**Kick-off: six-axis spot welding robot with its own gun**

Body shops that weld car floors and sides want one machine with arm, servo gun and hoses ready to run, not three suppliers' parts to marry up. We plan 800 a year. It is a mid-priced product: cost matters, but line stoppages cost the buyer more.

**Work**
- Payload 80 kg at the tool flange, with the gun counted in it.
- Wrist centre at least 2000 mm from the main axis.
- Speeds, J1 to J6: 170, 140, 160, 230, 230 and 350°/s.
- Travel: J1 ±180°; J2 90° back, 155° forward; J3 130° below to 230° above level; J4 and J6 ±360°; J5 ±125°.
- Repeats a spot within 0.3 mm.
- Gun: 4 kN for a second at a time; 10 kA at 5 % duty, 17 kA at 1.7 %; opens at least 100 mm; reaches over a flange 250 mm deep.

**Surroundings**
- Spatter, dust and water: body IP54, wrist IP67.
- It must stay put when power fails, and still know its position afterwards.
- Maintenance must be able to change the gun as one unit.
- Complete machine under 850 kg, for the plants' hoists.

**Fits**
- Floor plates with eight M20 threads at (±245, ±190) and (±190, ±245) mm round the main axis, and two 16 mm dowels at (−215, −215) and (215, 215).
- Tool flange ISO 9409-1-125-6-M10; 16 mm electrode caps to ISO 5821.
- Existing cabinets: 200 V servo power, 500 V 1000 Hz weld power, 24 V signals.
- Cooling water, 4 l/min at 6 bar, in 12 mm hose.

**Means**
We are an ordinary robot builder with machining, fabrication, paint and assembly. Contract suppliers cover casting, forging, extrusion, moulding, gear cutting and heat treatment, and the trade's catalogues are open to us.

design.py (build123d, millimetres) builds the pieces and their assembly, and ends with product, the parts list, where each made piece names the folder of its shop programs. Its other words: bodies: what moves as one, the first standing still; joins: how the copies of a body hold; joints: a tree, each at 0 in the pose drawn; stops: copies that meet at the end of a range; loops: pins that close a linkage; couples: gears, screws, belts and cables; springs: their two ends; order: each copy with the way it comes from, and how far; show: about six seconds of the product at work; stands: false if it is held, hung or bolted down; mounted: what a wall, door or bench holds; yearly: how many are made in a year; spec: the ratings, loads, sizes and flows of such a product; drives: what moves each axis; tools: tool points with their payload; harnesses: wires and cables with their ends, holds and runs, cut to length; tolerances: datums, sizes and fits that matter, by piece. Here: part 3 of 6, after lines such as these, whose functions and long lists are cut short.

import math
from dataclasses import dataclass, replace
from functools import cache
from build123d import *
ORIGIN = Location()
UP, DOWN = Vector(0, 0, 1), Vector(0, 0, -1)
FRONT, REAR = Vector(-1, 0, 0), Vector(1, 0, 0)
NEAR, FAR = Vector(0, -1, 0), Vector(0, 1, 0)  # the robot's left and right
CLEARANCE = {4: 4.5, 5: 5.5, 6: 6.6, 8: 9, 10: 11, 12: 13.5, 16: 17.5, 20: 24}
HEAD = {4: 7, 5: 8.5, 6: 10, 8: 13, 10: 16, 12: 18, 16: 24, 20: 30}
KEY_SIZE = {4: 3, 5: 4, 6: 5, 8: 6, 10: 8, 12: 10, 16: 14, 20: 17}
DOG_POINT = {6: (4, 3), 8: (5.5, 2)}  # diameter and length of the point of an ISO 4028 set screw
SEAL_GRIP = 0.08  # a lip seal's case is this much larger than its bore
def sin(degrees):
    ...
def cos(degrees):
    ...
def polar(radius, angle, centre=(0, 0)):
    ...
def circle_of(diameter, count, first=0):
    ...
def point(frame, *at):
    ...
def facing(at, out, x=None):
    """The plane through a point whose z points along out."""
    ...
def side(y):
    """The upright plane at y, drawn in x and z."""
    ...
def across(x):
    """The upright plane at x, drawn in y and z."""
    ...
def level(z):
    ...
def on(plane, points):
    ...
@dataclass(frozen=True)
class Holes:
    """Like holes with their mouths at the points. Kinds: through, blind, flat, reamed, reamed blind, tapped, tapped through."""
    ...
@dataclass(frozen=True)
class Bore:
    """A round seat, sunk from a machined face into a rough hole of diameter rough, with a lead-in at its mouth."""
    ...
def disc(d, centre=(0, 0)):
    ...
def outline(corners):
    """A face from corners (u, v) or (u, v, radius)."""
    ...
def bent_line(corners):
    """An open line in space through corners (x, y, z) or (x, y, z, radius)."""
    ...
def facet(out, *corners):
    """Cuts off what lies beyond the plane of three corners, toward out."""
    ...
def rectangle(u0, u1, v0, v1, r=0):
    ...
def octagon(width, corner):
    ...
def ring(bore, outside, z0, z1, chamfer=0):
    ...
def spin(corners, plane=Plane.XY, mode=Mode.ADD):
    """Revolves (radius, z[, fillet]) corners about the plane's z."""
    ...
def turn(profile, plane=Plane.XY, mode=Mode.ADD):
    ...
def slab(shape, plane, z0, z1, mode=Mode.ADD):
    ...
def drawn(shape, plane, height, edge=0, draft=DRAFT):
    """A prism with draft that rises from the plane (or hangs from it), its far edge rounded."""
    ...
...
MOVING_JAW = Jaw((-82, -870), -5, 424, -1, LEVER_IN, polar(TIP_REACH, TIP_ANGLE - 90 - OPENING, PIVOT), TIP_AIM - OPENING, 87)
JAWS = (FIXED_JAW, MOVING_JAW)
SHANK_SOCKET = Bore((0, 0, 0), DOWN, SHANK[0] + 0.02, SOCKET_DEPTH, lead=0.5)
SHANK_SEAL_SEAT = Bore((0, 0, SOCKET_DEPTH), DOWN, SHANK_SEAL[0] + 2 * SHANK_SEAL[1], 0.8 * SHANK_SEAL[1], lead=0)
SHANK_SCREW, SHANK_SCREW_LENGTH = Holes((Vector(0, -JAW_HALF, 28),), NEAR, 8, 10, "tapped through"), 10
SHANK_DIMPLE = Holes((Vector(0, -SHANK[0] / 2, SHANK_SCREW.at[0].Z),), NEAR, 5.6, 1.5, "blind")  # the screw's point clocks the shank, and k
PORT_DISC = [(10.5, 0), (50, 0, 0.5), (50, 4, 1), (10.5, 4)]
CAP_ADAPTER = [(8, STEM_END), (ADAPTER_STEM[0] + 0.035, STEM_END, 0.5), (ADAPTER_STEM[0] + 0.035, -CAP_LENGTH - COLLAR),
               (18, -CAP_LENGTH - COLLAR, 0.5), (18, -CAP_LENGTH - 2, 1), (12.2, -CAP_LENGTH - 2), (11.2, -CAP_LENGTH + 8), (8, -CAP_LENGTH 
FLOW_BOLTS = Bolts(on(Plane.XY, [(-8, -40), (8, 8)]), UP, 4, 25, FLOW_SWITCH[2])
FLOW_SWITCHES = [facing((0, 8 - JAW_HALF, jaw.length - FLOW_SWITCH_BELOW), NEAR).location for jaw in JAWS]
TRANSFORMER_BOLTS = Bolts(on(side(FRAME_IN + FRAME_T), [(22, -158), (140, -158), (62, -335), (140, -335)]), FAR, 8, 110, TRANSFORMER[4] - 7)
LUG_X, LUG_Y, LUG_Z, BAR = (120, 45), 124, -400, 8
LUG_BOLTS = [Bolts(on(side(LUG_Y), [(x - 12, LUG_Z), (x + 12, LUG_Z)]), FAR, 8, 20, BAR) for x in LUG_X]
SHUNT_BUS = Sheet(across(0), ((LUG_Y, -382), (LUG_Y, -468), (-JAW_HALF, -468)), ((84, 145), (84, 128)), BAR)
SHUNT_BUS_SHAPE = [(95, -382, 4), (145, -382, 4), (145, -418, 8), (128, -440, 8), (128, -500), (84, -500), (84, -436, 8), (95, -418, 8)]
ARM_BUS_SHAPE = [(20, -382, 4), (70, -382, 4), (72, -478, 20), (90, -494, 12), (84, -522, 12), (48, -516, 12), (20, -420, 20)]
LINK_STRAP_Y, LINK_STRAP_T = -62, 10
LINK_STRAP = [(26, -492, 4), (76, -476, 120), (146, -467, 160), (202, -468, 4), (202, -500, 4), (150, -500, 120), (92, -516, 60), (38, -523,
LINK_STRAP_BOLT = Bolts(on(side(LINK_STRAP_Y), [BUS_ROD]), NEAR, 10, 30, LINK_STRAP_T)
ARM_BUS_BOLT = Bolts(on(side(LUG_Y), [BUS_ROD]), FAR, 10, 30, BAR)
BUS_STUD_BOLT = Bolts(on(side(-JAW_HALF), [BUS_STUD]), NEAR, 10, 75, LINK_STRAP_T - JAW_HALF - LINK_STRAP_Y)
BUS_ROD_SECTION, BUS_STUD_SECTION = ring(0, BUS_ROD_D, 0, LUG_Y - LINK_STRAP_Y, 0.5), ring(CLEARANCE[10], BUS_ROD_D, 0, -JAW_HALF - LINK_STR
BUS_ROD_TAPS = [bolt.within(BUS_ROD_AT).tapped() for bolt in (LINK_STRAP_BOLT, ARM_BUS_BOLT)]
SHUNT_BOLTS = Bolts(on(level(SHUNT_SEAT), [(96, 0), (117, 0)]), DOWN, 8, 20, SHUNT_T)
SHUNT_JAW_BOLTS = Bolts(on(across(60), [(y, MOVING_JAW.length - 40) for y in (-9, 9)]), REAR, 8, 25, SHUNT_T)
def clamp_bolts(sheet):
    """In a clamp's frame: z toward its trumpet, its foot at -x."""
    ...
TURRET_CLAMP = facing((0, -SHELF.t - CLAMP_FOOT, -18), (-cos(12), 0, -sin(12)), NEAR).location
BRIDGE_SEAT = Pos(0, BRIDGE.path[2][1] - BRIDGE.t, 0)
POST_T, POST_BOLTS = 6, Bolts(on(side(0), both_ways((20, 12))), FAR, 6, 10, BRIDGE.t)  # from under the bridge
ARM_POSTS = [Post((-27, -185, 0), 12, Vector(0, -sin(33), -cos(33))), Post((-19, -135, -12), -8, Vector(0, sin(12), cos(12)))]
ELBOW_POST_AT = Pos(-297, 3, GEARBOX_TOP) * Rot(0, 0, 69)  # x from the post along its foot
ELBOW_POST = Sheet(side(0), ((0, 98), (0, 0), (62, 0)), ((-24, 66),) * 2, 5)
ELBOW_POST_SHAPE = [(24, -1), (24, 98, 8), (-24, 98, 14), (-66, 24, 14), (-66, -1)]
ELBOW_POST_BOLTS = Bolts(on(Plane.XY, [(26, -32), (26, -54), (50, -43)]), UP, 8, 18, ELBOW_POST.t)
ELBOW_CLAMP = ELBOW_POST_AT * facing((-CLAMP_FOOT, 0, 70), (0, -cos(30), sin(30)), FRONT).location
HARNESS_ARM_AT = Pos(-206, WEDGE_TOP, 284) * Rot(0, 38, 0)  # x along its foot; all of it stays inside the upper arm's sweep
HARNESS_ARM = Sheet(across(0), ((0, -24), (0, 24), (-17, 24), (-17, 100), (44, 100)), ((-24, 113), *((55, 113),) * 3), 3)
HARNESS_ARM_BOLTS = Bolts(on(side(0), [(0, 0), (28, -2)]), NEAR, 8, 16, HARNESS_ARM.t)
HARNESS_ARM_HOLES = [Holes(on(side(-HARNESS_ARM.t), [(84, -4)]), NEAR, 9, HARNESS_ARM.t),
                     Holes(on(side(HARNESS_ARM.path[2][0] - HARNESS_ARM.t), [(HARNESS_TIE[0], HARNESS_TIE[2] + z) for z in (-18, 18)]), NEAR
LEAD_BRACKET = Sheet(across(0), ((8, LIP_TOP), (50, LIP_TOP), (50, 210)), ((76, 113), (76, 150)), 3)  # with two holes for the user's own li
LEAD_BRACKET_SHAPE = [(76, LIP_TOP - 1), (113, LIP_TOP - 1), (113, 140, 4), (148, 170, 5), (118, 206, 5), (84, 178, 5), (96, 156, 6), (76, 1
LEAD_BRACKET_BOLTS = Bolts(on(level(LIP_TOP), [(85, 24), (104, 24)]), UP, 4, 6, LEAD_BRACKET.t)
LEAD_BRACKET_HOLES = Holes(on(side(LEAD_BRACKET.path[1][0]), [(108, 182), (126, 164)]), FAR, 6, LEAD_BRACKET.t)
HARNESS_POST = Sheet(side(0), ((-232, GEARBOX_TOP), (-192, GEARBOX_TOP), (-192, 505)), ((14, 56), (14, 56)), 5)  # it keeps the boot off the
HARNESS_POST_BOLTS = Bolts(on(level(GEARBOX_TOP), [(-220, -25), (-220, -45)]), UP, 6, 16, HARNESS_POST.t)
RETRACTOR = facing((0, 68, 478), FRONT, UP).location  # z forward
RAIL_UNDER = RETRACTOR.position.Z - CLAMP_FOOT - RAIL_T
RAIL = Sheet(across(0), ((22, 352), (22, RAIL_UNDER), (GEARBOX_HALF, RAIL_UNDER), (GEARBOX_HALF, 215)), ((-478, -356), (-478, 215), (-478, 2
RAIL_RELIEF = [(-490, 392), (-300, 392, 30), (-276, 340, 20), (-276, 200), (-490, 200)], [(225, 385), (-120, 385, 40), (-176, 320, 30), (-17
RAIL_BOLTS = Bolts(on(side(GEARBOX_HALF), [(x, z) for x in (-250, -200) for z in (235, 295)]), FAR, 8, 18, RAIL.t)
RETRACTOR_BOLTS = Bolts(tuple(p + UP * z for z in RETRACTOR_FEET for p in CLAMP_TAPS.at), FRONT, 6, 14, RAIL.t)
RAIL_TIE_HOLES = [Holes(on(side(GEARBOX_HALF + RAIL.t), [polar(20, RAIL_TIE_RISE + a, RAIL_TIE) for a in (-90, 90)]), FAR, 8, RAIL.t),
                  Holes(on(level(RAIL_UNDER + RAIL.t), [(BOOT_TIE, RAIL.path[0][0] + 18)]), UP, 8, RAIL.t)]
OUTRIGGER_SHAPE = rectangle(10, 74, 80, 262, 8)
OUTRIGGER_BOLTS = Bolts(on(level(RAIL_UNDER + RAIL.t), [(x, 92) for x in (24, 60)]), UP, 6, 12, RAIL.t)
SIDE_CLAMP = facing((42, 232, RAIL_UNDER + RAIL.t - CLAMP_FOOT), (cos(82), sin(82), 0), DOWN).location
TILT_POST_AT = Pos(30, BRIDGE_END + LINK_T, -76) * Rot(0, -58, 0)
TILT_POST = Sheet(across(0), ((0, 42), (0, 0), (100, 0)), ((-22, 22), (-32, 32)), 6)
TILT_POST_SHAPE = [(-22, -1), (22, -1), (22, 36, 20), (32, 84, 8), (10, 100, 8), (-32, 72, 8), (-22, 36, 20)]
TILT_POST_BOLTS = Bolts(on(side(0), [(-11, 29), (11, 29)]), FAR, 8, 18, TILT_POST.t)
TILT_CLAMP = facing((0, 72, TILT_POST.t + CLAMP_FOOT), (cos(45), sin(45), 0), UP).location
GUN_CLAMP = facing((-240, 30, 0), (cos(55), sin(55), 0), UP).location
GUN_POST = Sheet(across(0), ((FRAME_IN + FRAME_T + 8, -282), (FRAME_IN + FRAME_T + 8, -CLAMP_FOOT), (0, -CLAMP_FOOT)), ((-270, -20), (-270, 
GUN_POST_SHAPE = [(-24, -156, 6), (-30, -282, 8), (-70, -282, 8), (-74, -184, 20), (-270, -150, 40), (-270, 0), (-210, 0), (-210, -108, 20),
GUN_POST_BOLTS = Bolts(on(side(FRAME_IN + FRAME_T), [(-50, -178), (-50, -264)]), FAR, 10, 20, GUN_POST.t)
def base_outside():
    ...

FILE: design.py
@cache
def base_room():
    """Open below, with a tunnel to the connector panel"""
    sole = level(-BASE_SOLE.stock)
    with BuildPart() as room:
        add(drawn(rectangle(100, BOX_BACK - 14, BASE_WALL + 2 - BOX_HALF, BOX_HALF - BASE_WALL - 2, 45), sole, BOX_TOP, draft=2))
        slab(BOX_ROOM, side(0), -BOX_HALF, BOX_HALF, Mode.INTERSECT)
        add(drawn(disc(BASE_D + 16 - 2 * BASE_WALL), sole, J1_SEAT - BASE_DECK + 9, 12, 2))
        add(drawn(disc(90), level(BASE_TOP - 40), 44))
        slab(BASE_WINDOW, across(BOX_BACK), -30, 0)
    return room.part


def make_base():
    with BuildPart() as base:
        add(base_outside())
        add(base_room(), mode=Mode.SUBTRACT)
        mill(BASE_SOLE, BASE_FACE, TONGUE_RECESS)
        bore(BASE_PILOT, BASE_CENTRE, FLOOR_RECESS)
        drill(ANCHORS.clear(), ANCHOR_SEATS, J1_SHAFT_BOLTS.tapped(through=BASE_DECK), CABLE_TUBE_BOLTS.tapped(), BASE_PANEL_BOLTS.tapped(through=23), EARTH_BOLT.tapped())
        drill(FOOT_DOWELS, EYEBOLT_HOLES, STOP_SOCKETS, J1_ZERO_HOLE, FLOOR_BOLTS.tapped())
    return base.part


def j2_stop(lean, hand, radius):
    """A point of the face that the buffer meets, one degree past the upper arm's travel."""
    p = point(SHOULDER * Rot(0, lean + hand, 0) * LUG, hand * (LUG_HALF + BUFFER), 0, radius)
    return (p.X, p.Z)


def cups(near_face, near_d, far_face, far_d, centre):
    """The hollows for a reducer and its motor on the two sides of a hub, and the hole through the web between them."""
    floor = MOTOR_SEAT - WEB
    return [drawn(disc(near_d, centre), side(near_face), near_face - floor, 10), drawn(disc(far_d, centre), side(far_face), far_face - MOTOR_SEAT - 3, 8),
            drawn(disc(107, centre), side(floor), floor, draft=3), drawn(disc(107 + 2 * (MOTOR_SEAT + 3 + floor) * sin(3) / cos(3), centre), side(MOTOR_SEAT + 3), MOTOR_SEAT + 3, draft=3)]


@cache
def turret_outside():
    middle, hub = side(0), (-J2_OUT, J2_HEIGHT)
    wall = [j2_stop(J2_BACK, 1, 158), (*j2_stop(J2_BACK, 1, 203), 6), (-108, WALL_TOP, 20), (96, WALL_TOP, 12), (WALL_END, 505, 12), (WALL_END, 312), (-150, 312), (-170, 272),
            j2_stop(-J2_FORWARD, -1, 203), j2_stop(-J2_FORWARD, -1, 158), (-170, 420)]
    with BuildPart() as casting:
        spin([(0, 255), (J1_RING_D / 2, 255), (J1_RING_D / 2, 340), (0, 340)])
        add(parted(rectangle(-260, 260, TURRET_SOLE - 5.9, TURRET_DECK + 1), middle, -240, 240, draft=1.1), mode=Mode.INTERSECT)
        spin([(0, REDUCER_SEAT - 3), (DRUM_D / 2 - 1.5, REDUCER_SEAT - 3), (DRUM_D / 2, DRUM_WIDEST), (DRUM_FAR_D / 2, DRUM_FAR, 6), (0, DRUM_FAR)], facing((hub[0], 0, hub[1]), FAR))
        for y, cheek in CHEEKS:
            slab(cheek, side(y), 0, CHEEK_T)
        add(drawn(wall, side(WALL_IN), WALL_IN - WALL_OUT, 3))
        for lean, hand in ((J2_BACK, 1), (-J2_FORWARD, -1)):
            anvil = [(*j2_stop(lean + hand * behind, hand, radius), 6) for behind, radius in ((0, 165), (0, 203), (12, 198), (12, 165))]
            add(drawn(anvil, side(WALL_IN), WALL_IN - ANVIL_OUT, 2))
        slab(ZERO_PAD, level(TURRET_SOLE), 0, 24)
        slab([(-160, 312), (WALL_END - 20, 312), (WALL_END - 20, 350), (-100, 350, 20), (-160, 420)], side(WALL_IN), -4, 0)
        slab([(-150, 312), (-100, 312), (-100, 380, 20), (-214, 530), (-240, 420)], side(FAR_CHEEK), 0, 18)
        add(parted(rectangle(-94, 94, 296, MOTOR_DECK + 7, 10), middle, -246, 1, draft=1.1))
        add(drawn(rectangle(-78, 78, 300, MOTOR_DECK + 5, 10), middle, 78, 8))
        slab(rectangle(-J2_OUT - 32, -J2_OUT + 32, -78, -14, 10), level(DRUM_TOP), -20, 0)
        add(drawn(rectangle(-74, 24, 300, 342, 6), side(WALL_OUT + 1), 65, 5))
        add(drawn(disc(DRUM_D + 7, hub), side(ANVIL_OUT), ANVIL_OUT - REDUCER_SEAT + 3), mode=Mode.SUBTRACT)
        add(cups(REDUCER_SEAT - 3, J2_REDUCER.pilot[0] - 6, DRUM_FAR, 252, hub), mode=Mode.SUBTRACT)
    return casting.part


@cache
def turret_room():
    """Round the J1 gears"""
    with BuildPart() as room:
        spin([(0, TURRET_SOLE - 40), (TURRET_PILOT.rough / 2, TURRET_SOLE - 40), (TURRET_PILOT.rough / 2, TURRET_ROOM, 5), (52, TURRET_ROOM), (52, MOTOR_DECK + 8), (0, MOTOR_DECK + 8)])
    return room.part


def make_turret():
    with BuildPart() as turret:
        add(turret_outside())
        add(turret_room(), mode=Mode.SUBTRACT)
        mill(TURRET_UNDERSIDE, TURRET_TOP, J2_FACE, J2_MOTOR_FACE, WALL_FACE, WALL_RIM, SHELF_PAD, DOG_FACE)
        bore(TURRET_PILOT, TURRET_BEARING, TURRET_SEAL, TURRET_LAND, J1_MOTOR_PILOT, J1_PINION_WAY, J2_PILOT, J2_MOTOR_PILOT)
        drill(J1_CASE_BOLTS.clear(), J1_CASE_BOLTS.seats(14), J1_MOTOR_BOLTS.tapped(), J2_CASE_BOLTS.tapped(), J2_MOTOR_BOLTS.tapped(through=WEB))
        drill(TIE_PLATE_BOLTS.tapped(through=20), GUARD_BOLTS.tapped(), SHELF_BOLTS.tapped(), DOG_BOLTS.placed(DOG).tapped())
        drill(*TURRET_GREASE, DRUM_DRAIN, *(h.seats(18, 4) for h in (*TURRET_GREASE, DRUM_DRAIN)), DRUM_GAUGE, ZERO_BOLTS.tapped())
    return turret.part


def hub_pocket(inner, outer, end, spread):
    """An oval about +x: an arc round the hub's centre, two round ends and an arc inside that bows toward the centre."""
    centre = Vector(*polar(outer - end, spread))
    reach = centre.X - inner
    radius = (reach ** 2 + centre.Y ** 2 - end ** 2) / (2 * (reach - end))
    rim, heel = Vector(*polar(outer, spread)), centre + (centre - Vector(inner + radius, 0)).normalized() * end
    tip = centre + ((rim + heel) / 2 - centre).normalized() * end
    other = lambda p: Vector(p.X, -p.Y)
    arcs = [(other(rim), (outer, 0), rim), (rim, tip, heel), (heel, (inner, 0), other(heel)), (other(heel), other(tip), other(rim))]
    return Face(Wire([Edge.make_three_point_arc(*arc) for arc in arcs]))


@cache
def upper_arm_outside():
    with BuildSketch() as profile:
        Circle(SHOULDER_HUB / 2)
        with Locations((0, UPPER_ARM)):
            Circle(ELBOW_HUB / 2)
        add(outline(rectangle(BEAM_FRONT, BEAM_BACK, 0, UPPER_ARM)))
        fillet([v for v in profile.vertices() if 10 < v.Y < UPPER_ARM - 10], 150)
    parting = side(ARM_PARTING)
    with BuildPart() as casting:
        add(drawn(profile.sketch, parting, ARM_PARTING - ARM_OUT, 9))
        add(drawn(profile.sketch, parting, ARM_PARTING - ARM_IN, 6))
        add([drawn(boss, side(ARM_OUT + 8), 8 + ARM_OUT - BOSS_TOP + BOSS_FACE.stock, draft=5) for boss in BOSSES])
        add(parted(rectangle(-LUG_HALF - 8, LUG_HALF + 8, 140, LUG_RADII[1] + 4, 8), parting, ARM_PARTING - ARM_IN + 2, 8, 4).moved(LUG))
        add(drawn(rectangle(-LUG_HALF - 4, LUG_HALF + 4, LUG_RADII[0] - 1, LUG_RADII[1] + 1, 3), side(ARM_IN - 3), ARM_IN - 3 - LUG_END).moved(LUG))
        for z, first, *sizes in HUB_POCKETS:
            pocket = drawn(hub_pocket(*sizes), side(BOSS_TOP - 3), BOSS_TOP - 3 - POCKET_FLOOR, 6, 8)
            add([pocket.moved(Pos(0, 0, z) * Rot(0, -first - 120 * k, 0)) for k in range(3)], mode=Mode.SUBTRACT)
        add([drawn(disc(seat.d - 6, (0, seat.at[2])), side(ARM_IN), ARM_IN - ARM_SEAT - 3, 4) for seat in ARM_PILOTS], mode=Mode.SUBTRACT)
    return casting.part


@cache
def upper_arm_room():
    """The beam's hollow, and the two holes in its inner face that carry the core"""
    with BuildSketch() as profile:
        add(outline(rectangle(BEAM_FRONT + ARM_WALL, BEAM_BACK - ARM_WALL, 0, UPPER_ARM)))
        add([disc(d, (0, z)) for d, z in zip(HUB_CORES, (0, UPPER_ARM))], mode=Mode.SUBTRACT)
        fillet(profile.vertices(), 11)
    with BuildPart() as room:
        slab(profile.sketch.face(), side(ARM_IN - ARM_WALL), 0, ARM_IN - ARM_OUT - 2 * ARM_WALL)
        fillet(room.edges().filter_by(Plane.XZ), 8)
        add([drawn(disc(CORE_HOLE, ((BEAM_FRONT + BEAM_BACK) / 2, z)), side(ARM_IN - ARM_WALL - 1), -50, draft=3) for z in CORE_HOLES])
    return room.part


ARM_BOLTS = (J2_OUTER_BOLTS, J2_INNER_BOLTS, J3_OUTER_BOLTS, J3_INNER_BOLTS)
ARM_TAPS = [*(BRIDGE_BOLTS.placed(f).tapped() for f in BRIDGES), *(STRAP_BOLTS.placed(f).tapped() for f in STRAPS), *(b.placed(ARM_COVER_AT).tapped() for b in ARM_COVER_BOLTS), SPARE_HOLES]


def make_upper_arm():
    with BuildPart() as arm:
        add(upper_arm_outside())
        add(upper_arm_room(), mode=Mode.SUBTRACT)
        mill(BOSS_FACE, *ARM_FACES, *LUG_FACES)
        bore(*ARM_PILOTS)
        drill(*(b.clear() for b in ARM_BOLTS), *(b.seats(4) for b in ARM_BOLTS), *ARM_TAPS, *BUFFER_HOLES, *ARM_GAUGES)
    return arm.part


@cache
def elbow_outside():
    middle = side(0)
    with BuildPart() as gearbox:
        slab([*GEARBOX, *((-y, *rest) for y, *rest in GEARBOX[-2:0:-1])], across(0), -TUBE_FACE, 10 - GEARBOX_BACK)
        add(parted(rectangle(4 - TUBE_FACE, 5 - GEARBOX_BACK, 100, 420), middle, -130, 130), mode=Mode.INTERSECT)
        split(bisect_by=side(GEARBOX_NEAR), keep=Keep.BOTTOM)
    with BuildPart() as flange:
        spin([(0, TUBE_FACE + 8), (TUBE_FLANGE_D / 2 + 2, TUBE_FACE + 8), (TUBE_FLANGE_D / 2 + 2, TUBE_FACE - 24, 5), (0, TUBE_FACE - 34)], SHAFTS)
        add(parted(rectangle(-TUBE_FACE - TUBE_SEAT.stock, 0, 0, 420), middle, -130, 130), mode=Mode.INTERSECT)
    with BuildPart() as wedge:
        add(drawn(WEDGE, side(GEARBOX_NEAR + 8), GEARBOX_NEAR + 8 - WEDGE_PEAK[1]))
        for corners in WEDGE_FACETS:
            facet(NEAR, *corners)
    with BuildPart() as casting:
        add(parted(ELBOW_SIDE, middle, -ELBOW_HALF, ELBOW_HALF, 5))
        for corners in NOSE_FACETS:
            facet(NEAR, *corners)
        add([drawn(POCKET_RIM, side(10 - ELBOW_HALF), 16, 2, 5), drawn(LEDGE, side(10 - ELBOW_HALF), 10 - ELBOW_HALF - LEDGE_FACE.at[1] + LEDGE_FACE.stock, draft=2)])
        add(drawn(disc(2 * NECK_TOP - 2), middle, 3 - REDUCER_SEAT))
        add(drawn(disc(2 * NECK_TOP - 2), middle, -ELBOW_HALF - 2, 5))
        add(gearbox.part)
        add(flange.part)
        split(bisect_by=side(GEARBOX_HALF + 3), keep=Keep.TOP)
        add(wedge.part)
        add([drawn(ELBOW_POCKET, side(-ELBOW_HALF - 10), -40, 7, 4), drawn(NOSE_POCKET, side(-ELBOW_HALF - 2), -30, 5, 4)], mode=Mode.SUBTRACT)
        add(cups(REDUCER_SEAT - 3, J3_REDUCER.pilot[0] - 6, ELBOW_HALF + 2, 268, (0, 0)), mode=Mode.SUBTRACT)
    return casting.part


@cache
def elbow_rooms():
    """The gear room, and the hollow of the nose behind its sockets"""
    with BuildPart() as gears:
        slab(GEAR_ROOM, SHAFTS, GEARBOX_BACK - 35, J4_TEETH + GEAR_FACE + 5)
        spin([(0, J4_TEETH - 6), (TUBE_BORE.rough / 2, J4_TEETH - 6, 4), (TUBE_BORE.rough / 2, TUBE_FACE + 40), (0, TUBE_FACE + 44)], SHAFTS)
    along, out = NOSE_PLANE.x_dir * NOSE_WINDOW[0], NOSE_PLANE.z_dir
    neck = [(p.X, p.Z) for p in (NOSE_PLANE.origin + along * s + out * d for s, d in ((-1, -30), (1, -30), (1, 45), (-1, 45)))]
    with BuildPart() as nose:
        slab(outline(ELBOW_ROOM) - disc(2 * NECK_TOP - 8), side(ELBOW_HALF - ELBOW_WALL), 0, 2 * (ELBOW_HALF - ELBOW_WALL) - 30)
        add(parted(neck, side(0), -NOSE_WINDOW[1], NOSE_WINDOW[1]))
    return gears.part, nose.part


ELBOW_SIDE_TAPS = (HARNESS_ARM_BOLTS.placed(HARNESS_ARM_AT).tapped(), RAIL_BOLTS.tapped())

def make_elbow_housing():
    with BuildPart() as housing:
        add(elbow_outside())
        add(elbow_rooms(), mode=Mode.SUBTRACT)
        mill(J3_FACE, J3_MOTOR_FACE, TUBE_SEAT, GEARBOX_SEAT, GEARBOX_CROWN, *GEARBOX_SIDES, LEDGE_FACE, NOSE_FACE)
        bore(J3_PILOT, J3_MOTOR_PILOT, TUBE_BORE)
        drill(J3_CASE_BOLTS.tapped(), J3_MOTOR_BOLTS.tapped(through=WEB), TUBE_BOLTS.tapped(), MOTOR_PLATE_BOLTS.tapped(), MOTOR_PLATE_DOWELS.seats(), *ELBOW_SIDE_TAPS)
        drill(NOSE_BOLTS.placed(NOSE_PLANE.location).tapped(), ELBOW_POST_BOLTS.placed(ELBOW_POST_AT).tapped(), HARNESS_POST_BOLTS.tapped(), *ELBOW_SPARES, ELBOW_BLANKS.tapped())
        drill(MANIFOLD_BOLTS.placed(MANIFOLD_AT).tapped(), *ELBOW_GREASE, *(h.seats(18, 6) for h in ELBOW_GREASE[:3]), ELBOW_GAUGE, PINION_PIN_HOLE)
    return housing.part


@cache
def forearm_outside():
    with BuildPart() as casting:
        turn(ring(0, TUBE_FLANGE_D + 5, TUBE_FACE - 8, TUBE_FACE + 25))
        add(parted(rectangle(-140, 140, TUBE_FACE - 4.2, TUBE_FACE + 21.2), across(0), -140, 140, draft=1.1), mode=Mode.INTERSECT)
        spin([(0, TUBE_BEARING - 10), (TUBE_PILOT / 2 + 2.5, TUBE_BEARING - 10), (TUBE_PILOT / 2 + 2.5, TUBE_FACE + 10), *FOREARM_OUTSIDE, (0, TUBE_END + 8)])
        add(parted(rectangle(-140, 140, TUBE_BEARING - 7.5, TUBE_END + 5), across(0), -140, 140), mode=Mode.INTERSECT)
        add([drawn(disc(34, (0, z)), across(TUBE_D / 2 - 5), BOSS_HEIGHT + FOREARM_SEATS.above - TUBE_D / 2 + 5, 2, 6) for z in FOREARM_BOSSES])
    return casting.part


@cache
def forearm_room():
    (r0, z0), (r1, z1) = FOREARM_INSIDE[0], FOREARM_INSIDE[-1]
    with BuildPart() as room:
        spin([(0, z0 + 44), (r0, z0 + 40), *FOREARM_INSIDE[1:-1], (r1, z1 - 40), (0, z1 - 42)])
    return room.part


def make_forearm():
    seat = TUBE_FACE + TUBE_BOLTS.grip
    with BuildPart() as forearm:
        add(forearm_outside())
        add(forearm_room(), mode=Mode.SUBTRACT)
        turn([*FOREARM_REAR, (60, TUBE_BEARING - 12), (270, TUBE_BEARING - 12), (270, TUBE_FACE + 22)], mode=Mode.SUBTRACT)
        turn(ring(SCREW_RELIEF, 270, seat, seat + 8), mode=Mode.SUBTRACT)
        turn([*FOREARM_FRONT, (140, TUBE_END + 8), (BELL_D + 10, TUBE_END + 8)], mode=Mode.SUBTRACT)
        drill(TUBE_BOLTS.within(SHAFTS.location).clear(), J4_CASE_BOLTS.tapped(), FOREARM_SPARES, FOREARM_SEATS, BELL_GAUGE)
    return forearm.part


@cache
def wrist_body_outside():
    half, flange = NECK[0] / 2, J5_REDUCER.flange[0] / 2
    neck = [(half, 0), (half - 1.2, NECK[1] / 2, 17), (1.2 - half, NECK[1] / 2, 17), (-half, 0), (1.2 - half, -NECK[1] / 2, 17), (half - 1.2, -NECK[1] / 2, 17)]
    with BuildPart() as barrel:
        spin([(0, TILT_BEARING - 16), (35, TILT_BEARING - 16), (35, -half - 5.5), (BARREL / 2, -half - 2), (BARREL / 2, 33, 5), (flange, 42, 4), (flange, J5_SEAT_Y + 6), (0, J5_SEAT_Y + 6)], facing((0, 0, 0), FAR))
        add(parted(rectangle(-90, 90, TILT_BEARING - 13.5, J5_SEAT_Y + 4.5), level(0), -90, 90), mode=Mode.INTERSECT)
    with BuildPart() as casting:
        turn(ring(0, WRIST_FLANGE[0], WRIST_BACK - 40, WRIST_BACK + 10), across(0))
        add(parted(rectangle(WRIST_BACK - WRIST_FLANGE[1] - 3.5, WRIST_BACK + 4.5, -100, 100), level(0), -100, 100), mode=Mode.INTERSECT)
        slab(neck, across(0), 0, WRIST_BACK - 10)
        add(barrel.part)
        add(drawn(disc(18, tuple(WRIST_GREASE[0].at[0])[:2]), level(BARREL / 2 - 4), 5, draft=5))
    return casting.part


@cache
def wrist_body_room():
    """Round the bevel gears"""
    with BuildPart() as room:
        spin([(0, 15), (MITRE_BACK - 1.5, 15), (MITRE_BACK - 1, 22), (PINION_ROOM / 2, 22, 3), (PINION_ROOM / 2, CARTRIDGE[0] - 8), (GEAR_CORE / 2, CARTRIDGE[0] - 3), (GEAR_CORE / 2, WRIST_BACK + 35),
              (0, WRIST_BACK + 37)], across(0))
        split(bisect_by=side(J5_BEARING - 2), keep=Keep.TOP)
        spin([(0, TILT_BEARING - 36), (MITRE_BORE.rough / 2, TILT_BEARING - 35), (MITRE_BORE.rough / 2, 7 - MITRE_BACK), (GEAR_CORE / 2, 7 - MITRE_BACK, 4), (GEAR_CORE / 2, J5_SEAT_Y + 25),
              (0, J5_SEAT_Y + 27)], facing((0, 0, 0), FAR))
    return room.part


NECK_TAPS = [NECK_PAD_BOLTS.placed(f).tapped() for f in NECK_PADS]


def make_wrist_body():
    with BuildPart() as body:
        add(wrist_body_outside())
        add(wrist_body_room(), mode=Mode.SUBTRACT)
        mill(WRIST_BACK_FACE, WRIST_SCREW_FACE, J5_FACE, *SPIGOT)
        bore(CARTRIDGE_BORE, CARTRIDGE_LAND, J5_PILOT, J5_BORE, J5_ROOM, MITRE_BORE, MITRE_ROOM)
        drill(J4_OUTPUT_BOLTS.clear(), J5_CASE_BOLTS.tapped(), *NECK_TAPS, *WRIST_GREASE, *WRIST_GAUGES)
    return body.part


@cache
def tilt_housing_outside():
    parting = side(CASE_IN)
    with BuildPart() as casting:
        add(drawn(CASE_SHAPE, parting, CASE_IN - CASE_OUT - GASKET + CASE_FACE.stock))
        add(drawn(BRIDGE_SHAPE, parting, 15, 3))
        add([drawn(disc(BRIDGE_BOSS_D, (p.X, p.Z)), parting, CASE_IN - p.Y, 1) for p in BRIDGE_SPARES.at])
        add(drawn(BRIDGE_SHAPE, parting, CASE_IN - BRIDGE_END - BRIDGE_FACE.stock, draft=1.1))
        add(drawn(disc(HUMP, (0, -CROSS_SHAFT)), parting, CASE_IN - 12, 8, 1.1))
        add(drawn(rectangle(-24, 24, -CROSS_SHAFT - 24, 24, 23.9), side(CASE_OUT - CASE_FACE.stock), CASE_OUT - CASE_FLOOR, 4, 3), mode=Mode.SUBTRACT)
    return casting.part


def make_tilt_housing():
    with BuildPart() as housing:
        add(tilt_housing_outside())
        mill(J6_FACE, CASE_FACE, CASE_ROOM, BRIDGE_FACE)
        bore(J6_PILOT, J6_ROOM, *CASE_BORES, CASE_SEAL, CASE_BEARING, CASE_RELIEF)
        drill(J6_CASE_BOLTS.tapped(), COVER_BOLTS.tapped(), COVER_DOWELS.seats(), LINK_BOLTS.tapped(), LINK_DOWELS.seats())
        drill(*J6_PORTS, *J6_WAYS, BRIDGE_GAUGE, BRIDGE_SPARES)
    return housing.part


# ---------------------------------------------------------------- milled pieces


def make_stop_block():
    with BuildPart() as block:
        slab(DOG_SHAPE, side(0), -DOG_HALF, DOG_HALF)
        drill(DOG_BOLTS.clear(), DOG_BOLTS.seats(11))
    return block.part


def make_motor_plate():
    with BuildPart() as plate:
        slab(MOTOR_PLATE, SHAFTS, MOTOR_FACE, GEARBOX_BACK)
        bore(*MOTOR_PILOTS, *PINION_WAYS, TAIL_SEAT, TAIL_RELIEF)
        drill(MOTOR_PLATE_BOLTS.clear(), MOTOR_PLATE_DOWELS.mates(), WRIST_MOTOR_BOLTS.tapped(through=GEARBOX_BACK - MOTOR_FACE))
    return plate.part


def make_wrist_cover():
    with BuildPart() as cover:
        slab(COVER_SHAPE, side(CASE_OUT), 0, CASE_OUT - COVER_OUT)
        fillet(cover.faces().sort_by(Axis.Y)[0].edges(), 3)
        bore(*COVER_SEATS, *COVER_RELIEFS)
        drill(COVER_BOLTS.clear(), COVER_BOLTS.seats(3), COVER_DOWELS.mates(), COVER_PLUG)
    return cover.part


TILT_POST_TAPS = TILT_POST_BOLTS.placed(TILT_POST_AT).tapped(through=LINK_T)


def make_link_plate():
    with BuildPart() as plate:
        slab(LINK_SHAPE, side(BRIDGE_END), -LINK_T, 0)
        fillet(plate.faces().sort_by(Axis.Y)[-1].edges(), 3)
        bore(LINK_PILOT)
        drill(LINK_BOLTS.clear(), LINK_BOLTS.seats(4), LINK_DOWELS.mates(through=LINK_T), J5_OUTPUT_BOLTS.clear(), J5_OUTPUT_BOLTS.seats(4), LINK_GAUGE, TILT_POST_TAPS)
    return plate.part


TOP_HOLES = [ADAPTER_BOLTS.tapped(through=TOP_T), COUPLING_BOLTS.placed(COUPLING_BLOCK_AT).tapped(), GUN_DOWEL.seats(), *(b.tapped() for b in TOP_BOLTS), *(d.seats() for d in TOP_DOWELS)]


def make_top_plate():
    with BuildPart() as plate:
        slab(TOP_SHAPE, level(ADAPTER_END), -TOP_T, 0)
        bore(TOP_BORE)
        drill(*TOP_HOLES)
    return plate.part


def make_guard_block():
    with BuildPart() as block:
        slab(GUARD_BLOCK, level(MOTOR_END), -GUARD_BLOCK_T, 0)
        drill(GUARD_BLOCK_BOLTS.clear(), GUARD_BLOCK_BOLTS.seats(3), GUARD_ROD_SEAT, GUARD_ROD_TAP)
    return block.part


def make_manifold():
    length, width, height = MANIFOLD
    with BuildPart() as block:
        slab(rectangle(-length / 2, length / 2, 0, width, 3), Plane.XY, -height / 2, height / 2)
        drill(MANIFOLD_WAYS, *MANIFOLD_PORTS, MANIFOLD_BOLTS.clear())
    return block.part


def holder_grip(jaw):
    return FRAME_T if jaw is FIXED_JAW else LEVER_T


def holder_holes(jaw):
    grip = holder_grip(jaw)
    return [jaw.bolts.tapped(through=jaw.holder_half - JAW_HALF - INSULATION), jaw.root_clearance, *(b.tapped() for b in jaw.holder_bolts(grip)), *(d.seats() for d in jaw.holder_dowels(grip))]


def holder(jaw):
    with BuildPart() as block:
        slab(jaw.holder, across(0), *sorted(jaw.outer * x for x in HOLDER_SPAN))
        drill(*holder_holes(jaw))
    return block.part


def make_fixed_holder():
    return holder(FIXED_JAW)


def make_moving_holder():
    return holder(MOVING_JAW)


def flow_taps(jaw):
    return FLOW_BOLTS.placed(FLOW_SWITCHES[JAWS.index(jaw)]).tapped(through=JAW_WEB)


def gun_arm(jaw, conductor):
    with BuildPart() as arm:
        slab(jaw.shape, side(0), -JAW_HALF, JAW_HALF)
        fillet(arm.faces().sort_by(Axis.Y)[0].edges(), 3)
        mill(jaw.pocket, *jaw.back_pockets)
        bore(SHANK_SOCKET, SHANK_SEAL_SEAT)
        drill(*jaw.waterways, *jaw.cross_ways, *jaw.ports, SHANK_SCREW, jaw.clearance, jaw.root_bolts.tapped(), conductor, flow_taps(jaw))
        drill(jaw.clamp_bolts.clear(), jaw.clamp_bolts.tapped())
        (x, z), (saw, width) = jaw.slit, SLIT_SAW
        slab(rectangle(x - saw / 2, x + saw / 2, -2 * saw, z + saw / 2, saw / 2), side(0), -width / 2, width / 2, Mode.SUBTRACT)
    return arm.part


def make_fixed_arm():
    return gun_arm(FIXED_JAW, BUS_STUD_BOLT.within(FIXED_JAW.frame).tapped())


def make_moving_arm():
    return gun_arm(MOVING_JAW, SHUNT_JAW_BOLTS.tapped())


# ---------------------------------------------------------------- turned pieces and gears


def turned(section, *holes):
    with BuildPart() as piece:
        turn(section)
        if holes:
            drill(*holes)
    return piece.part


def make_cable_tube():
    return turned(CABLE_TUBE, CABLE_TUBE_BOLTS.clear())


def make_tool_flange():
    return turned(TOOL_FLANGE, FLANGE_BOLTS.clear(), TOOL_BOLTS.tapped(through=FLANGE_T), TOOL_DOWEL, FLANGE_DOWEL_HOLE, FLANGE_GAUGE)


DISC_HOLES = Holes(on(level(-DISC_T), [*circle_of(125, 6), polar(62.5, 90)]), DOWN, 11, DISC_T)
ADAPTER_DOWEL = Holes(on(level(-DISC_T), [polar(62.5, 90)]), UP, 14, 9, "reamed blind")


def make_insulating_disc():
    return turned(INSULATING_DISC, DISC_HOLES)


ADAPTER_HOLES = (Holes(on(level(-DISC_T), circle_of(125, 6)), UP, TOOL_BUSH.hole, ADAPTER_HEAD - DISC_T), Holes(ADAPTER_BOLTS.at, DOWN, CLEARANCE[ADAPTER_BOLTS.d], 14), GUN_DOWEL.mates(through=14),
                 Holes(on(level(ADAPTER_END), circle_of(125, 6)), DOWN, TOOL_BUSH.flange[0] + 1, 14))  # the last let the tool screws pass, with their bushes and their key


def make_gun_adapter():
    return turned(ADAPTER, *ADAPTER_HOLES, ADAPTER_DOWEL)


def make_dowel_bush():
    return turned(DOWEL_BUSH)


def make_inner_spacer():
    return turned(INNER_SPACER)


def make_outer_spacer():
    return turned(OUTER_SPACER)


def make_trunnion():
    return turned(TRUNNION_SECTION, TRUNNION_BOLTS.clear(), TRUNNION_BOLTS.seats(5))


def make_pivot_pin():
    return turned(PIVOT_PIN, PIVOT_DOWEL.mates())


def make_pivot_sleeve():
    return turned(PIVOT_SLEEVE)


def make_rod_pin():
    return turned(ROD_PIN_SECTION, ROD_PIN_DIMPLES)


def make_port_disc():
    return turned(PORT_DISC)


def make_bus_rod():
    return turned(BUS_ROD_SECTION, *BUS_ROD_TAPS)


def make_bus_stud():
    return turned(BUS_STUD_SECTION)


def make_cap_adapter():
    return turned(CAP_ADAPTER)


def keyway(motor, z0, z1):
    width, reach = motor.key
    slab(rectangle(0, reach, -width / 2, width / 2), Plane.XY, z0, z1, Mode.SUBTRACT)


def broach(spline, z0, z1):
    slab(spline.socket(), Plane.XY, z0, z1, Mode.SUBTRACT)


def toothed(section, teeth):
    """The stretch of a turned section that has the teeth's tip diameter."""
    return sorted(p[1] for p in section if p[0] == teeth.tip)


def bored(section, diameter):
    """The stretch of a turned section that has this diameter."""
    return sorted(p[1] for p in section if p[0] == diameter)


def make_j1_centre_gear():
    with BuildPart() as gear:
        turn(J1_GEAR)
        hob(J1_WHEEL, *J1_TEETH)
        drill(J1_GEAR_BOLTS.clear(), J1_GEAR_BOLTS.seats(9))
    return gear.part


def pinion(section, teeth, motor):
    with BuildPart() as gear:
        turn(section)
        hob(teeth, *toothed(section, teeth))
        keyway(motor, *bored(section, motor.hub))
    return gear.part


def make_j1_pinion():
    return pinion(J1_PINION_SECTION, J1_PINION, MAIN_MOTOR)


def make_j4_pinion():
    return pinion(PINION_SECTIONS[4], PINION, WRIST_MOTOR)


def make_j5_pinion():
    return pinion(PINION_SECTIONS[5], PINION, WRIST_MOTOR)


def make_j6_pinion():
    return pinion(PINION_SECTIONS[6], PINION, WRIST_MOTOR)


def wheel(section, teeth, spline):
    with BuildPart() as gear:
        turn(section)
        hob(teeth, *toothed(section, teeth))
        broach(spline, *bored(section, spline.minor))
    return gear.part

def make_j4_gear():
    return wheel(J4_GEAR, J4_WHEEL, OUTER_SPLINE)


def make_j5_gear():
    return wheel(J5_GEAR, WRIST_WHEEL, MIDDLE_SPLINE)


def make_j6_gear():
    return wheel(J6_GEAR, WRIST_WHEEL, INNER_SPLINE)


def drive_shaft(shaft):
    with BuildPart() as piece:
        turn(shaft.section)
        for stretch in shaft.splines:
            hob(shaft.spline, *stretch)
    return piece.part


def make_outer_shaft():
    return drive_shaft(OUTER_SHAFT)


def make_middle_shaft():
    return drive_shaft(MIDDLE_SHAFT)


def make_inner_shaft():
    return drive_shaft(INNER_SHAFT)


def bevel(section, mitre, spline):
    with BuildPart() as gear:
        turn(section)
        cut_mitre(mitre)
        broach(spline, *bored(section, spline.minor))
    return gear.part


def make_bevel_pinion():
    return bevel(J5_PINION, BIG_MITRE, MIDDLE_SPLINE)


def make_bevel_gear():
    return bevel(J5_BEVEL, BIG_MITRE, MIDDLE_SPLINE)


def make_mitre_gear():
    return bevel(SMALL_MITRE_SECTION, SMALL_MITRE, INNER_SPLINE)


def make_spur_shaft():
    with BuildPart() as shaft:
        turn(SPUR_SHAFT)
        hob(IDLER, *SPUR_TEETH)
        hob(INNER_SPLINE, *toothed(SPUR_SHAFT, INNER_SPLINE))
    return shaft.part


def make_idler():
    with BuildPart() as shaft:
        turn(IDLER_SHAFT)
        hob(IDLER, *SPUR_TEETH)
    return shaft.part


def shank(jaw):
    with BuildPart() as tube:
        with BuildLine() as path:
            FilletPolyline(*jaw.shank, radius=SHANK_BEND)
        with BuildSketch(level(SOCKET_DEPTH)):
            Circle(SHANK[0] / 2)
            Circle(SHANK[0] / 2 - SHANK[1], mode=Mode.SUBTRACT)
        sweep(path=path.line)
        drill(jaw.adapter_seat, SHANK_DIMPLE)
    return tube.part


def make_guard_rod():
    with BuildPart() as rod:
        with BuildLine() as path:
            add(bent_line(GUARD_ROD))
        with BuildSketch(facing(GUARD_ROD[0], REAR)):
            Circle(GUARD_ROD_D / 2)
        sweep(path=path.line)
        drill(GUARD_ROD_DIMPLE)
    return rod.part


def make_fixed_shank():
    return shank(FIXED_JAW)


def make_moving_shank():
    return shank(MOVING_JAW)


# ---------------------------------------------------------------- sheet and plate


def socket_cutout(connector, place):
    slab(rectangle(-connector.cutout / 2, connector.cutout / 2, -CUTOUT_WIDTH / 2, CUTOUT_WIDTH / 2, 2), Plane(place), -5, 1, Mode.SUBTRACT)


BASE_PANEL_TAPS = [*(c.bolts.placed(f).tapped(through=BASE_PANEL_T) for c, f in zip(CONNECTORS, BASE_SOCKETS)), BATTERY_BOLTS.placed(BATTERY).tapped(through=BASE_PANEL_T)]
UNION_HOLES = Holes(tuple(f.position for f in WATER_INLETS), REAR, 16.5, BASE_PANEL_T)


def make_base_panel():
    with BuildPart() as panel:
        slab(BASE_PANEL, across(BOX_BACK), 0, BASE_PANEL_T)
        for connector, place in zip(CONNECTORS, BASE_SOCKETS):
            socket_cutout(connector, place)
        slab(rectangle(-CELL_CASE[0] / 2 - 0.5, CELL_CASE[0] / 2 + 0.5, -CELL_CASE[0] / 2 - 0.5, CELL_CASE[0] / 2 + 0.5, 8), Plane(BATTERY), -5, 1, Mode.SUBTRACT)
        drill(BASE_PANEL_BOLTS.clear(), TRAY_BOLTS.clear(), UNION_HOLES, *BASE_PANEL_TAPS)
    return panel.part


NOSE_PANEL_TAPS = [SIZE_16B.bolts.placed(f).tapped(through=NOSE_PANEL_T) for f in NOSE_SOCKETS]


def make_elbow_panel():
    with BuildPart() as panel:
        slab(NOSE_PANEL, Plane.XY, 0, NOSE_PANEL_T)
        for place in NOSE_SOCKETS:
            socket_cutout(SIZE_16B, place)
        drill(NOSE_BOLTS.clear(), *NOSE_PANEL_TAPS)
    return panel.part


def plate(shape, plane, t, windows=(), holes=()):
    with BuildPart() as piece:
        slab(shape, plane, 0, t)
        for window in windows:
            slab(window, plane, 0, t, Mode.SUBTRACT)
        drill(*holes)
    return piece.part


def make_base_floor():
    return plate((disc(FLOOR_D) + outline(FLOOR_TONGUE)).face(), level(FLOOR_RECESS.depth - FLOOR_T), FLOOR_T, holes=[FLOOR_BOLTS.clear()])


def make_tie_plate():
    return plate(TIE_PLATE_SHAPE, side(WALL_OUT + 2), TIE_PLATE_T, TIE_PLATE_SLOTS, [TIE_PLATE_BOLTS.clear()])


def make_harness_plate():
    return plate(STRAP_SHAPE, side(0), STRAP_T, STRAP_SLOTS, [STRAP_BOLTS.clear()])


def make_neck_pad():
    with BuildPart() as pad:
        slab(NECK_PAD_SHAPE, Plane.XY, 0, NECK_PAD_T)
        with Locations(*(p + UP * NECK_PAD_T for p in NECK_PAD_BOLTS.at)):
            CounterSinkHole(CLEARANCE[4] / 2, NECK_PAD_SINK / 2, counter_sink_angle=90)
    return pad.part


def make_cover_gasket():
    holes = Holes(COVER_BOLTS.at + COVER_DOWELS.at, FAR, CLEARANCE[COVER_BOLTS.d], 1, above=1)
    return plate(COVER_SHAPE, side(CASE_OUT + GASKET), 1.2 * GASKET, [CASE_ROOM.shape], [holes])


def make_insulating_plate():
    holes = Holes(on(side(0), [(x - 36, 0) for x in JAW_BOLT_ROW]), NEAR, CLEARANCE[8], INSULATION)
    return plate(rectangle(-42, 42, -18, 18, 3), side(INSULATION), INSULATION, holes=[holes])


def make_root_plate():
    holes = Holes(on(level(INSULATION), [(x, 0) for x in ROOT_BOLT_ROW]), UP, CLEARANCE[12], INSULATION)
    return plate(rectangle(*HOLDER_SPAN, -JAW_HALF, JAW_HALF, 3), Plane.XY, INSULATION, holes=[holes])


def through_plate(points, y, d, t, kind="through"):
    return Holes(on(side(y), [p if isinstance(p, tuple) else (p.X, p.Z) for p in points]), NEAR, d, t, kind)


SIDE_CLEAR = through_plate([*TOP_BOLTS[0].at, *FIXED_JAW.holder_bolts(FRAME_T)[0].placed(FIXED_JAW.frame).at], -FRAME_T, CLEARANCE[8], FRAME_T)
SIDE_TAPS = [through_plate(b.at, -FRAME_T, b.d, FRAME_T, "tapped through") for b in (TRANSFORMER_BOLTS, GUN_POST_BOLTS, TRUNNION_BOLTS.placed(TRUNNIONS[0]))]
SIDE_REAMED = [through_plate(pins.at, -FRAME_T, pins.d, FRAME_T, "reamed") for pins in (FIXED_JAW.holder_dowels(FRAME_T)[0].placed(FIXED_JAW.frame), TOP_DOWELS[0], PIVOT_DOWEL.placed(PIVOT_AT))]
SIDE_BORES = [Bore((x, -FRAME_T, z), NEAR, d, FRAME_T + 0.5, rough=d - 2, lead=0.5) for (x, z), d in ((PIVOT, 30), (TRUNNION, 25))]


def make_side_plate():
    with BuildPart() as piece:
        add(plate(SIDE_SHAPE, side(0), FRAME_T, SIDE_WINDOWS, [SIDE_CLEAR, *SIDE_REAMED, *SIDE_TAPS]))
        bore(*SIDE_BORES)
    return piece.part


LEVER_CLEAR = through_plate(MOVING_JAW.holder_bolts(LEVER_T)[0].placed(MOVING_JAW.frame).at, -LEVER_T, CLEARANCE[8], LEVER_T)
LEVER_REAMED = through_plate(MOVING_JAW.holder_dowels(LEVER_T)[0].placed(MOVING_JAW.frame).at, -LEVER_T, 12, LEVER_T, "reamed")
LEVER_BORES = [Bore((x, -LEVER_T, z), NEAR, d, LEVER_T + 0.5, rough=d - 2, lead=0.5) for (x, z), d in ((PIVOT, 46), (ROD_PIN, 20))]
LEVER_TAP = Holes((Vector(LEVER_SHAPE[5][0], -LEVER_T / 2, ROD_PIN[1]),), REAR, ROD_PIN_SCREW[0], LEVER_SHAPE[5][0] - ROD_PIN[0] - 9, "tapped through", 1)


def make_lever_plate():
    with BuildPart() as piece:
        add(plate(LEVER_SHAPE, side(0), LEVER_T, holes=[LEVER_CLEAR, LEVER_REAMED, LEVER_TAP]))
        bore(*LEVER_BORES)
    return piece.part


def bracket(sheet, *holes, shape=None, plane=side(0)):
    with BuildPart() as piece:
        fold(sheet, 0 if shape else 5)
        if shape:
            slab(shape, plane, -400, 400, Mode.INTERSECT)
        drill(*holes)
    return piece.part


TRAY_TAPS = TRAY_BOLTS.tapped(through=TRAY.t)


def make_cable_tray():
    return bracket(TRAY, TRAY_TAPS)


def make_harness_post():
    return bracket(HARNESS_POST, HARNESS_POST_BOLTS.clear())


def make_guard_plate():
    with BuildPart() as guard:
        add(bracket(GUARD, GUARD_BOLTS.clear(), GUIDE_BOLTS.clear(), GUARD_HOLES))
        for slot in GUARD_SLOTS:
            slab(slot, side(GUARD.path[0][0]), -GUARD.t, 0, Mode.SUBTRACT)
    return guard.part


def make_zero_plate():
    return bracket(ZERO_PLATE, ZERO_BOLTS.clear(), ZERO_PLATE_HOLE)


def make_harness_cover():
    return bracket(ARM_COVERS[0], ARM_COVER_BOLTS[0].clear())


def make_harness_guard():
    return bracket(ARM_COVERS[1], ARM_COVER_BOLTS[1].clear())


GUIDE_TAPS = GUIDE_BOLTS.tapped(through=GUIDE.t)


def make_cable_guide():
    return bracket(GUIDE, GUIDE_TAPS)


def make_shelf():
    return bracket(SHELF, SHELF_BOLTS.within(SHELF_AT).clear(), clamp_bolts(SHELF).placed(TURRET_CLAMP).clear(), SHELF_TIE_HOLES, shape=SHELF_SHAPE, plane=Plane.XY)


def make_clamp_bridge():
    return bracket(BRIDGE, BRIDGE_BOLTS.clear(), POST_BOLTS.placed(BRIDGE_SEAT).clear())


def post_taps(post):
    return POST_BOLTS.within(Rot(0, post.turn, 0)).tapped(through=POST_T)


def arm_post(post):
    return bracket(post.sheet, post_taps(post), clamp_bolts(post.sheet).placed(post.seat).clear(), shape=post.shape, plane=across(0))


def make_lower_post():
    return arm_post(ARM_POSTS[0])


def make_upper_post():
    return arm_post(ARM_POSTS[1])


def make_tilt_post():
    return bracket(TILT_POST, TILT_POST_BOLTS.clear(), clamp_bolts(TILT_POST).placed(TILT_CLAMP).clear(), shape=TILT_POST_SHAPE, plane=Plane.XY)


def make_elbow_post():
    return bracket(ELBOW_POST, ELBOW_POST_BOLTS.clear(), clamp_bolts(ELBOW_POST).placed(ELBOW_POST_AT.inverse() * ELBOW_CLAMP).clear(), shape=ELBOW_POST_SHAPE, plane=across(0))


LIP_TAPS = LEAD_BRACKET_BOLTS.tapped(through=HARNESS_ARM.t)


def make_harness_arm():
    return bracket(HARNESS_ARM, HARNESS_ARM_BOLTS.clear(), *HARNESS_ARM_HOLES, LIP_TAPS)


def make_lead_bracket():
    return bracket(LEAD_BRACKET, LEAD_BRACKET_BOLTS.clear(), LEAD_BRACKET_HOLES, shape=LEAD_BRACKET_SHAPE)


def make_gun_post():
    return bracket(GUN_POST, GUN_POST_BOLTS.clear(), clamp_bolts(GUN_POST).placed(GUN_CLAMP).clear(), shape=GUN_POST_SHAPE)


OUTRIGGER_TAPS = OUTRIGGER_BOLTS.tapped(through=RAIL.t)


def make_retractor_rail():
    with BuildPart() as rail:
        fold(RAIL)
        for relief in RAIL_RELIEF:
            slab(relief, side(GEARBOX_HALF), -RAIL.t, 0, Mode.SUBTRACT)
        drill(RAIL_BOLTS.clear(), RETRACTOR_BOLTS.placed(RETRACTOR).clear(), *RAIL_TIE_HOLES, OUTRIGGER_TAPS)
    return rail.part


def make_outrigger():
    return plate(OUTRIGGER_SHAPE, level(RAIL_UNDER + RAIL.t), RAIL.t, holes=[OUTRIGGER_BOLTS.clear(), clamp_bolts(RAIL).placed(SIDE_CLAMP).clear()])


SHUNT_TAPS = SHUNT_BOLTS.tapped(through=BAR)


def make_shunt_bus():
    return bracket(SHUNT_BUS, LUG_BOLTS[0].clear(), SHUNT_TAPS, shape=SHUNT_BUS_SHAPE)


def make_arm_bus():
    return plate(ARM_BUS_SHAPE, side(LUG_Y + BAR), BAR, holes=[LUG_BOLTS[1].clear(), ARM_BUS_BOLT.clear()])


def make_link_strap():
    return plate(LINK_STRAP, side(LINK_STRAP_Y), LINK_STRAP_T, holes=[LINK_STRAP_BOLT.clear(), BUS_STUD_BOLT.clear()])


# ---------------------------------------------------------------- bought parts


@cache
def make_screw(d, length):
    with BuildPart() as screw:
        turn([(0, -length), (d, -length, 0.6), (d, 0), (HEAD[d], 0), (HEAD[d], d, d / 10), (0, d)])
        slab(circle_of(KEY_SIZE[d] / cos(30), 6), Plane.XY, 0.45 * d, d, Mode.SUBTRACT)
    return screw.part


def make_countersunk_screw(d, length):
    with BuildPart() as screw:
        turn([(0, -length), (d, -length, 0.4), (d, (d - NECK_PAD_SINK) / 2), (NECK_PAD_SINK, 0), (0, 0)])
        slab(circle_of(2.5 / cos(30), 6), Plane.XY, -1.5, 0, Mode.SUBTRACT)
    return screw.part


def make_set_screw(d, length):
    with BuildPart() as screw:
        turn([(0, -length), (d, -length, 0.6), (d, 0), (0, 0)])
        slab(circle_of(d / 2 / cos(30), 6), Plane.XY, -d / 2, 0, Mode.SUBTRACT)
    return screw.part


def make_dog_screw(d, length):
    """The end of its point is the origin."""
    tip, reach = DOG_POINT[d]
    with BuildPart() as screw:
        turn([(0, 0), (tip, 0), (tip, reach), (d, reach, 0.4), (d, length), (0, length)])
        slab(circle_of(d / 2 / cos(30), 6), level(length), -d / 2, 0, Mode.SUBTRACT)
    return screw.part


def make_hexagon_screw(d, length, flats=18, head=7.5):
    with BuildPart() as screw:
        turn([(0, -length), (d, -length, 0.6), (d, 0), (0, 0)])
        slab(circle_of(flats / cos(30), 6), Plane.XY, 0, head)
    return screw.part


def make_plain_bush(bore, outside, length, flange=None):
    """It goes in toward -z, until its end or its flange's back lies in z = 0."""
    lead = -length + (flange[1] if flange else 0)
    top = [(flange[0], 0), flange, (bore, flange[1], 0.5)] if flange else [(bore, 0, 0.3)]
    return turned([(bore, lead, 0.3), (outside, lead, 0.5), (outside, 0), *top])


def make_nut(d, flats, hexagon, height):
    """What stands above the hexagon is the collar with the nylon insert."""
    with BuildPart() as nut:
        slab(circle_of(flats / cos(30), 6), Plane.XY, 0, hexagon)
        if height > hexagon:
            turn([(0, hexagon), (0.94 * flats, hexagon), (0.94 * flats, height, 2), (0, height)])
        drill(Holes((UP * height,), UP, d, height))
    return nut.part


def make_washer(bore, outside, t):
    return turned(ring(bore, outside, 0, t))


def make_bush(bush):
    (flange, t), bore, sleeve = bush.flange, bush.d + 0.2, bush.hole - 0.1
    return turned([(bore, -bush.length), (sleeve, -bush.length, 0.4), (sleeve, 0), (flange, 0), (flange, t), (bore, t)])


def make_dowel(d, length):
    return turned(ring(0, d, 0, length, 0.5))


def make_lock_nut():
    with BuildPart() as nut:
        turn([(45, 0), (54, 0), (NUT[0], 3), (NUT[0], NUT[1], 0.5), (45, NUT[1])])
        with PolarLocations(NUT[0] / 2, 4):
            Box(5, 6, 30, mode=Mode.SUBTRACT)
    return nut.part


@cache
def make_inner_ring(size):
    bore, outside, width = BEARINGS[size]
    return turned([(bore, 0, 0.5), (bore + 0.32 * (outside - bore), 0), (bore + 0.32 * (outside - bore), width), (bore, width, 0.5)])


@cache
def make_outer_ring(size):
    bore, outside, width = BEARINGS[size]
    return turned(ring(bore + 0.32 * (outside - bore) + 0.5, outside, 0, width, 0.5))


def make_lip_seal(shaft, outside, width):
    """Its open side, which faces the grease, looks to +z."""
    return turned([(shaft, 2), (shaft + 6, 0), (outside + SEAL_GRIP, 0, 0.5), (outside + SEAL_GRIP, width), (outside - 4, width), (outside - 4, 2), (shaft + 8, 2), (shaft + 4, 6), (shaft, 5)])


def make_o_ring(bore, cord):
    with BuildPart() as seal:
        Torus((bore + cord) / 2, cord / 2)
    return seal.part


def make_grease_plug(d, length):
    with BuildPart() as plug:
        turn([(0, -length), (d, -length, 0.5), (d, 0), (d + 4, 0), (d + 4, 3, 0.5), (0, 3)])
        slab(circle_of(d / 2 / cos(30), 6), Plane.XY, 0, 3, Mode.SUBTRACT)
    return plug.part


def make_buffer():
    return turned([(0, -10), (6, -10, 0.5), (6, 0), (25, 0), (25, BUFFER, 2), (0, BUFFER)])


def motor_rooms(motor):
    """Diameter of the stator, and where stator and brake begin and end."""
    return motor.square - 12, (-0.66 * motor.length, -motor.flange - 8), (10 - motor.length, -0.72 * motor.length)


def motor_socket(motor, index):
    mouth, out, d = motor.sockets[index]
    turn([(0, -20), (d + 4, -20), (d + 4, -10), (d, -10), (d, 0), (0, 0)], facing(mouth, out))


@cache
def make_motor_frame(motor):
    inside, stator, brake = motor_rooms(motor)
    with BuildPart() as frame:
        slab(octagon(motor.square, motor.square / 16), Plane.XY, -motor.flange, 0)
        slab(octagon(motor.square, motor.corner + motor.screw), Plane.XY, -motor.length, -motor.flange)
        turn(ring(0, motor.pilot - 0.03, 0, 3.5))
        motor_socket(motor, 0)
        if motor.square > 1.4 * motor.pilot:
            turn(ring(MOTOR_SEAL[0] - 1, MOTOR_SEAL[0] + 7, -0.78 * MOTOR_SEAL[1], 1), mode=Mode.SUBTRACT)
        turn([(0, 4), (motor.shaft + 1, 4), (motor.shaft + 1, stator[1]), (inside, stator[1]), (inside, brake[0]), (motor.shaft / 2 + 1, brake[0]), (motor.shaft / 2 + 1, -motor.length), (0, -motor.length)], mode=Mode.SUBTRACT)
        drill(motor.bolts(ORIGIN, 0).clear())
    return frame.part
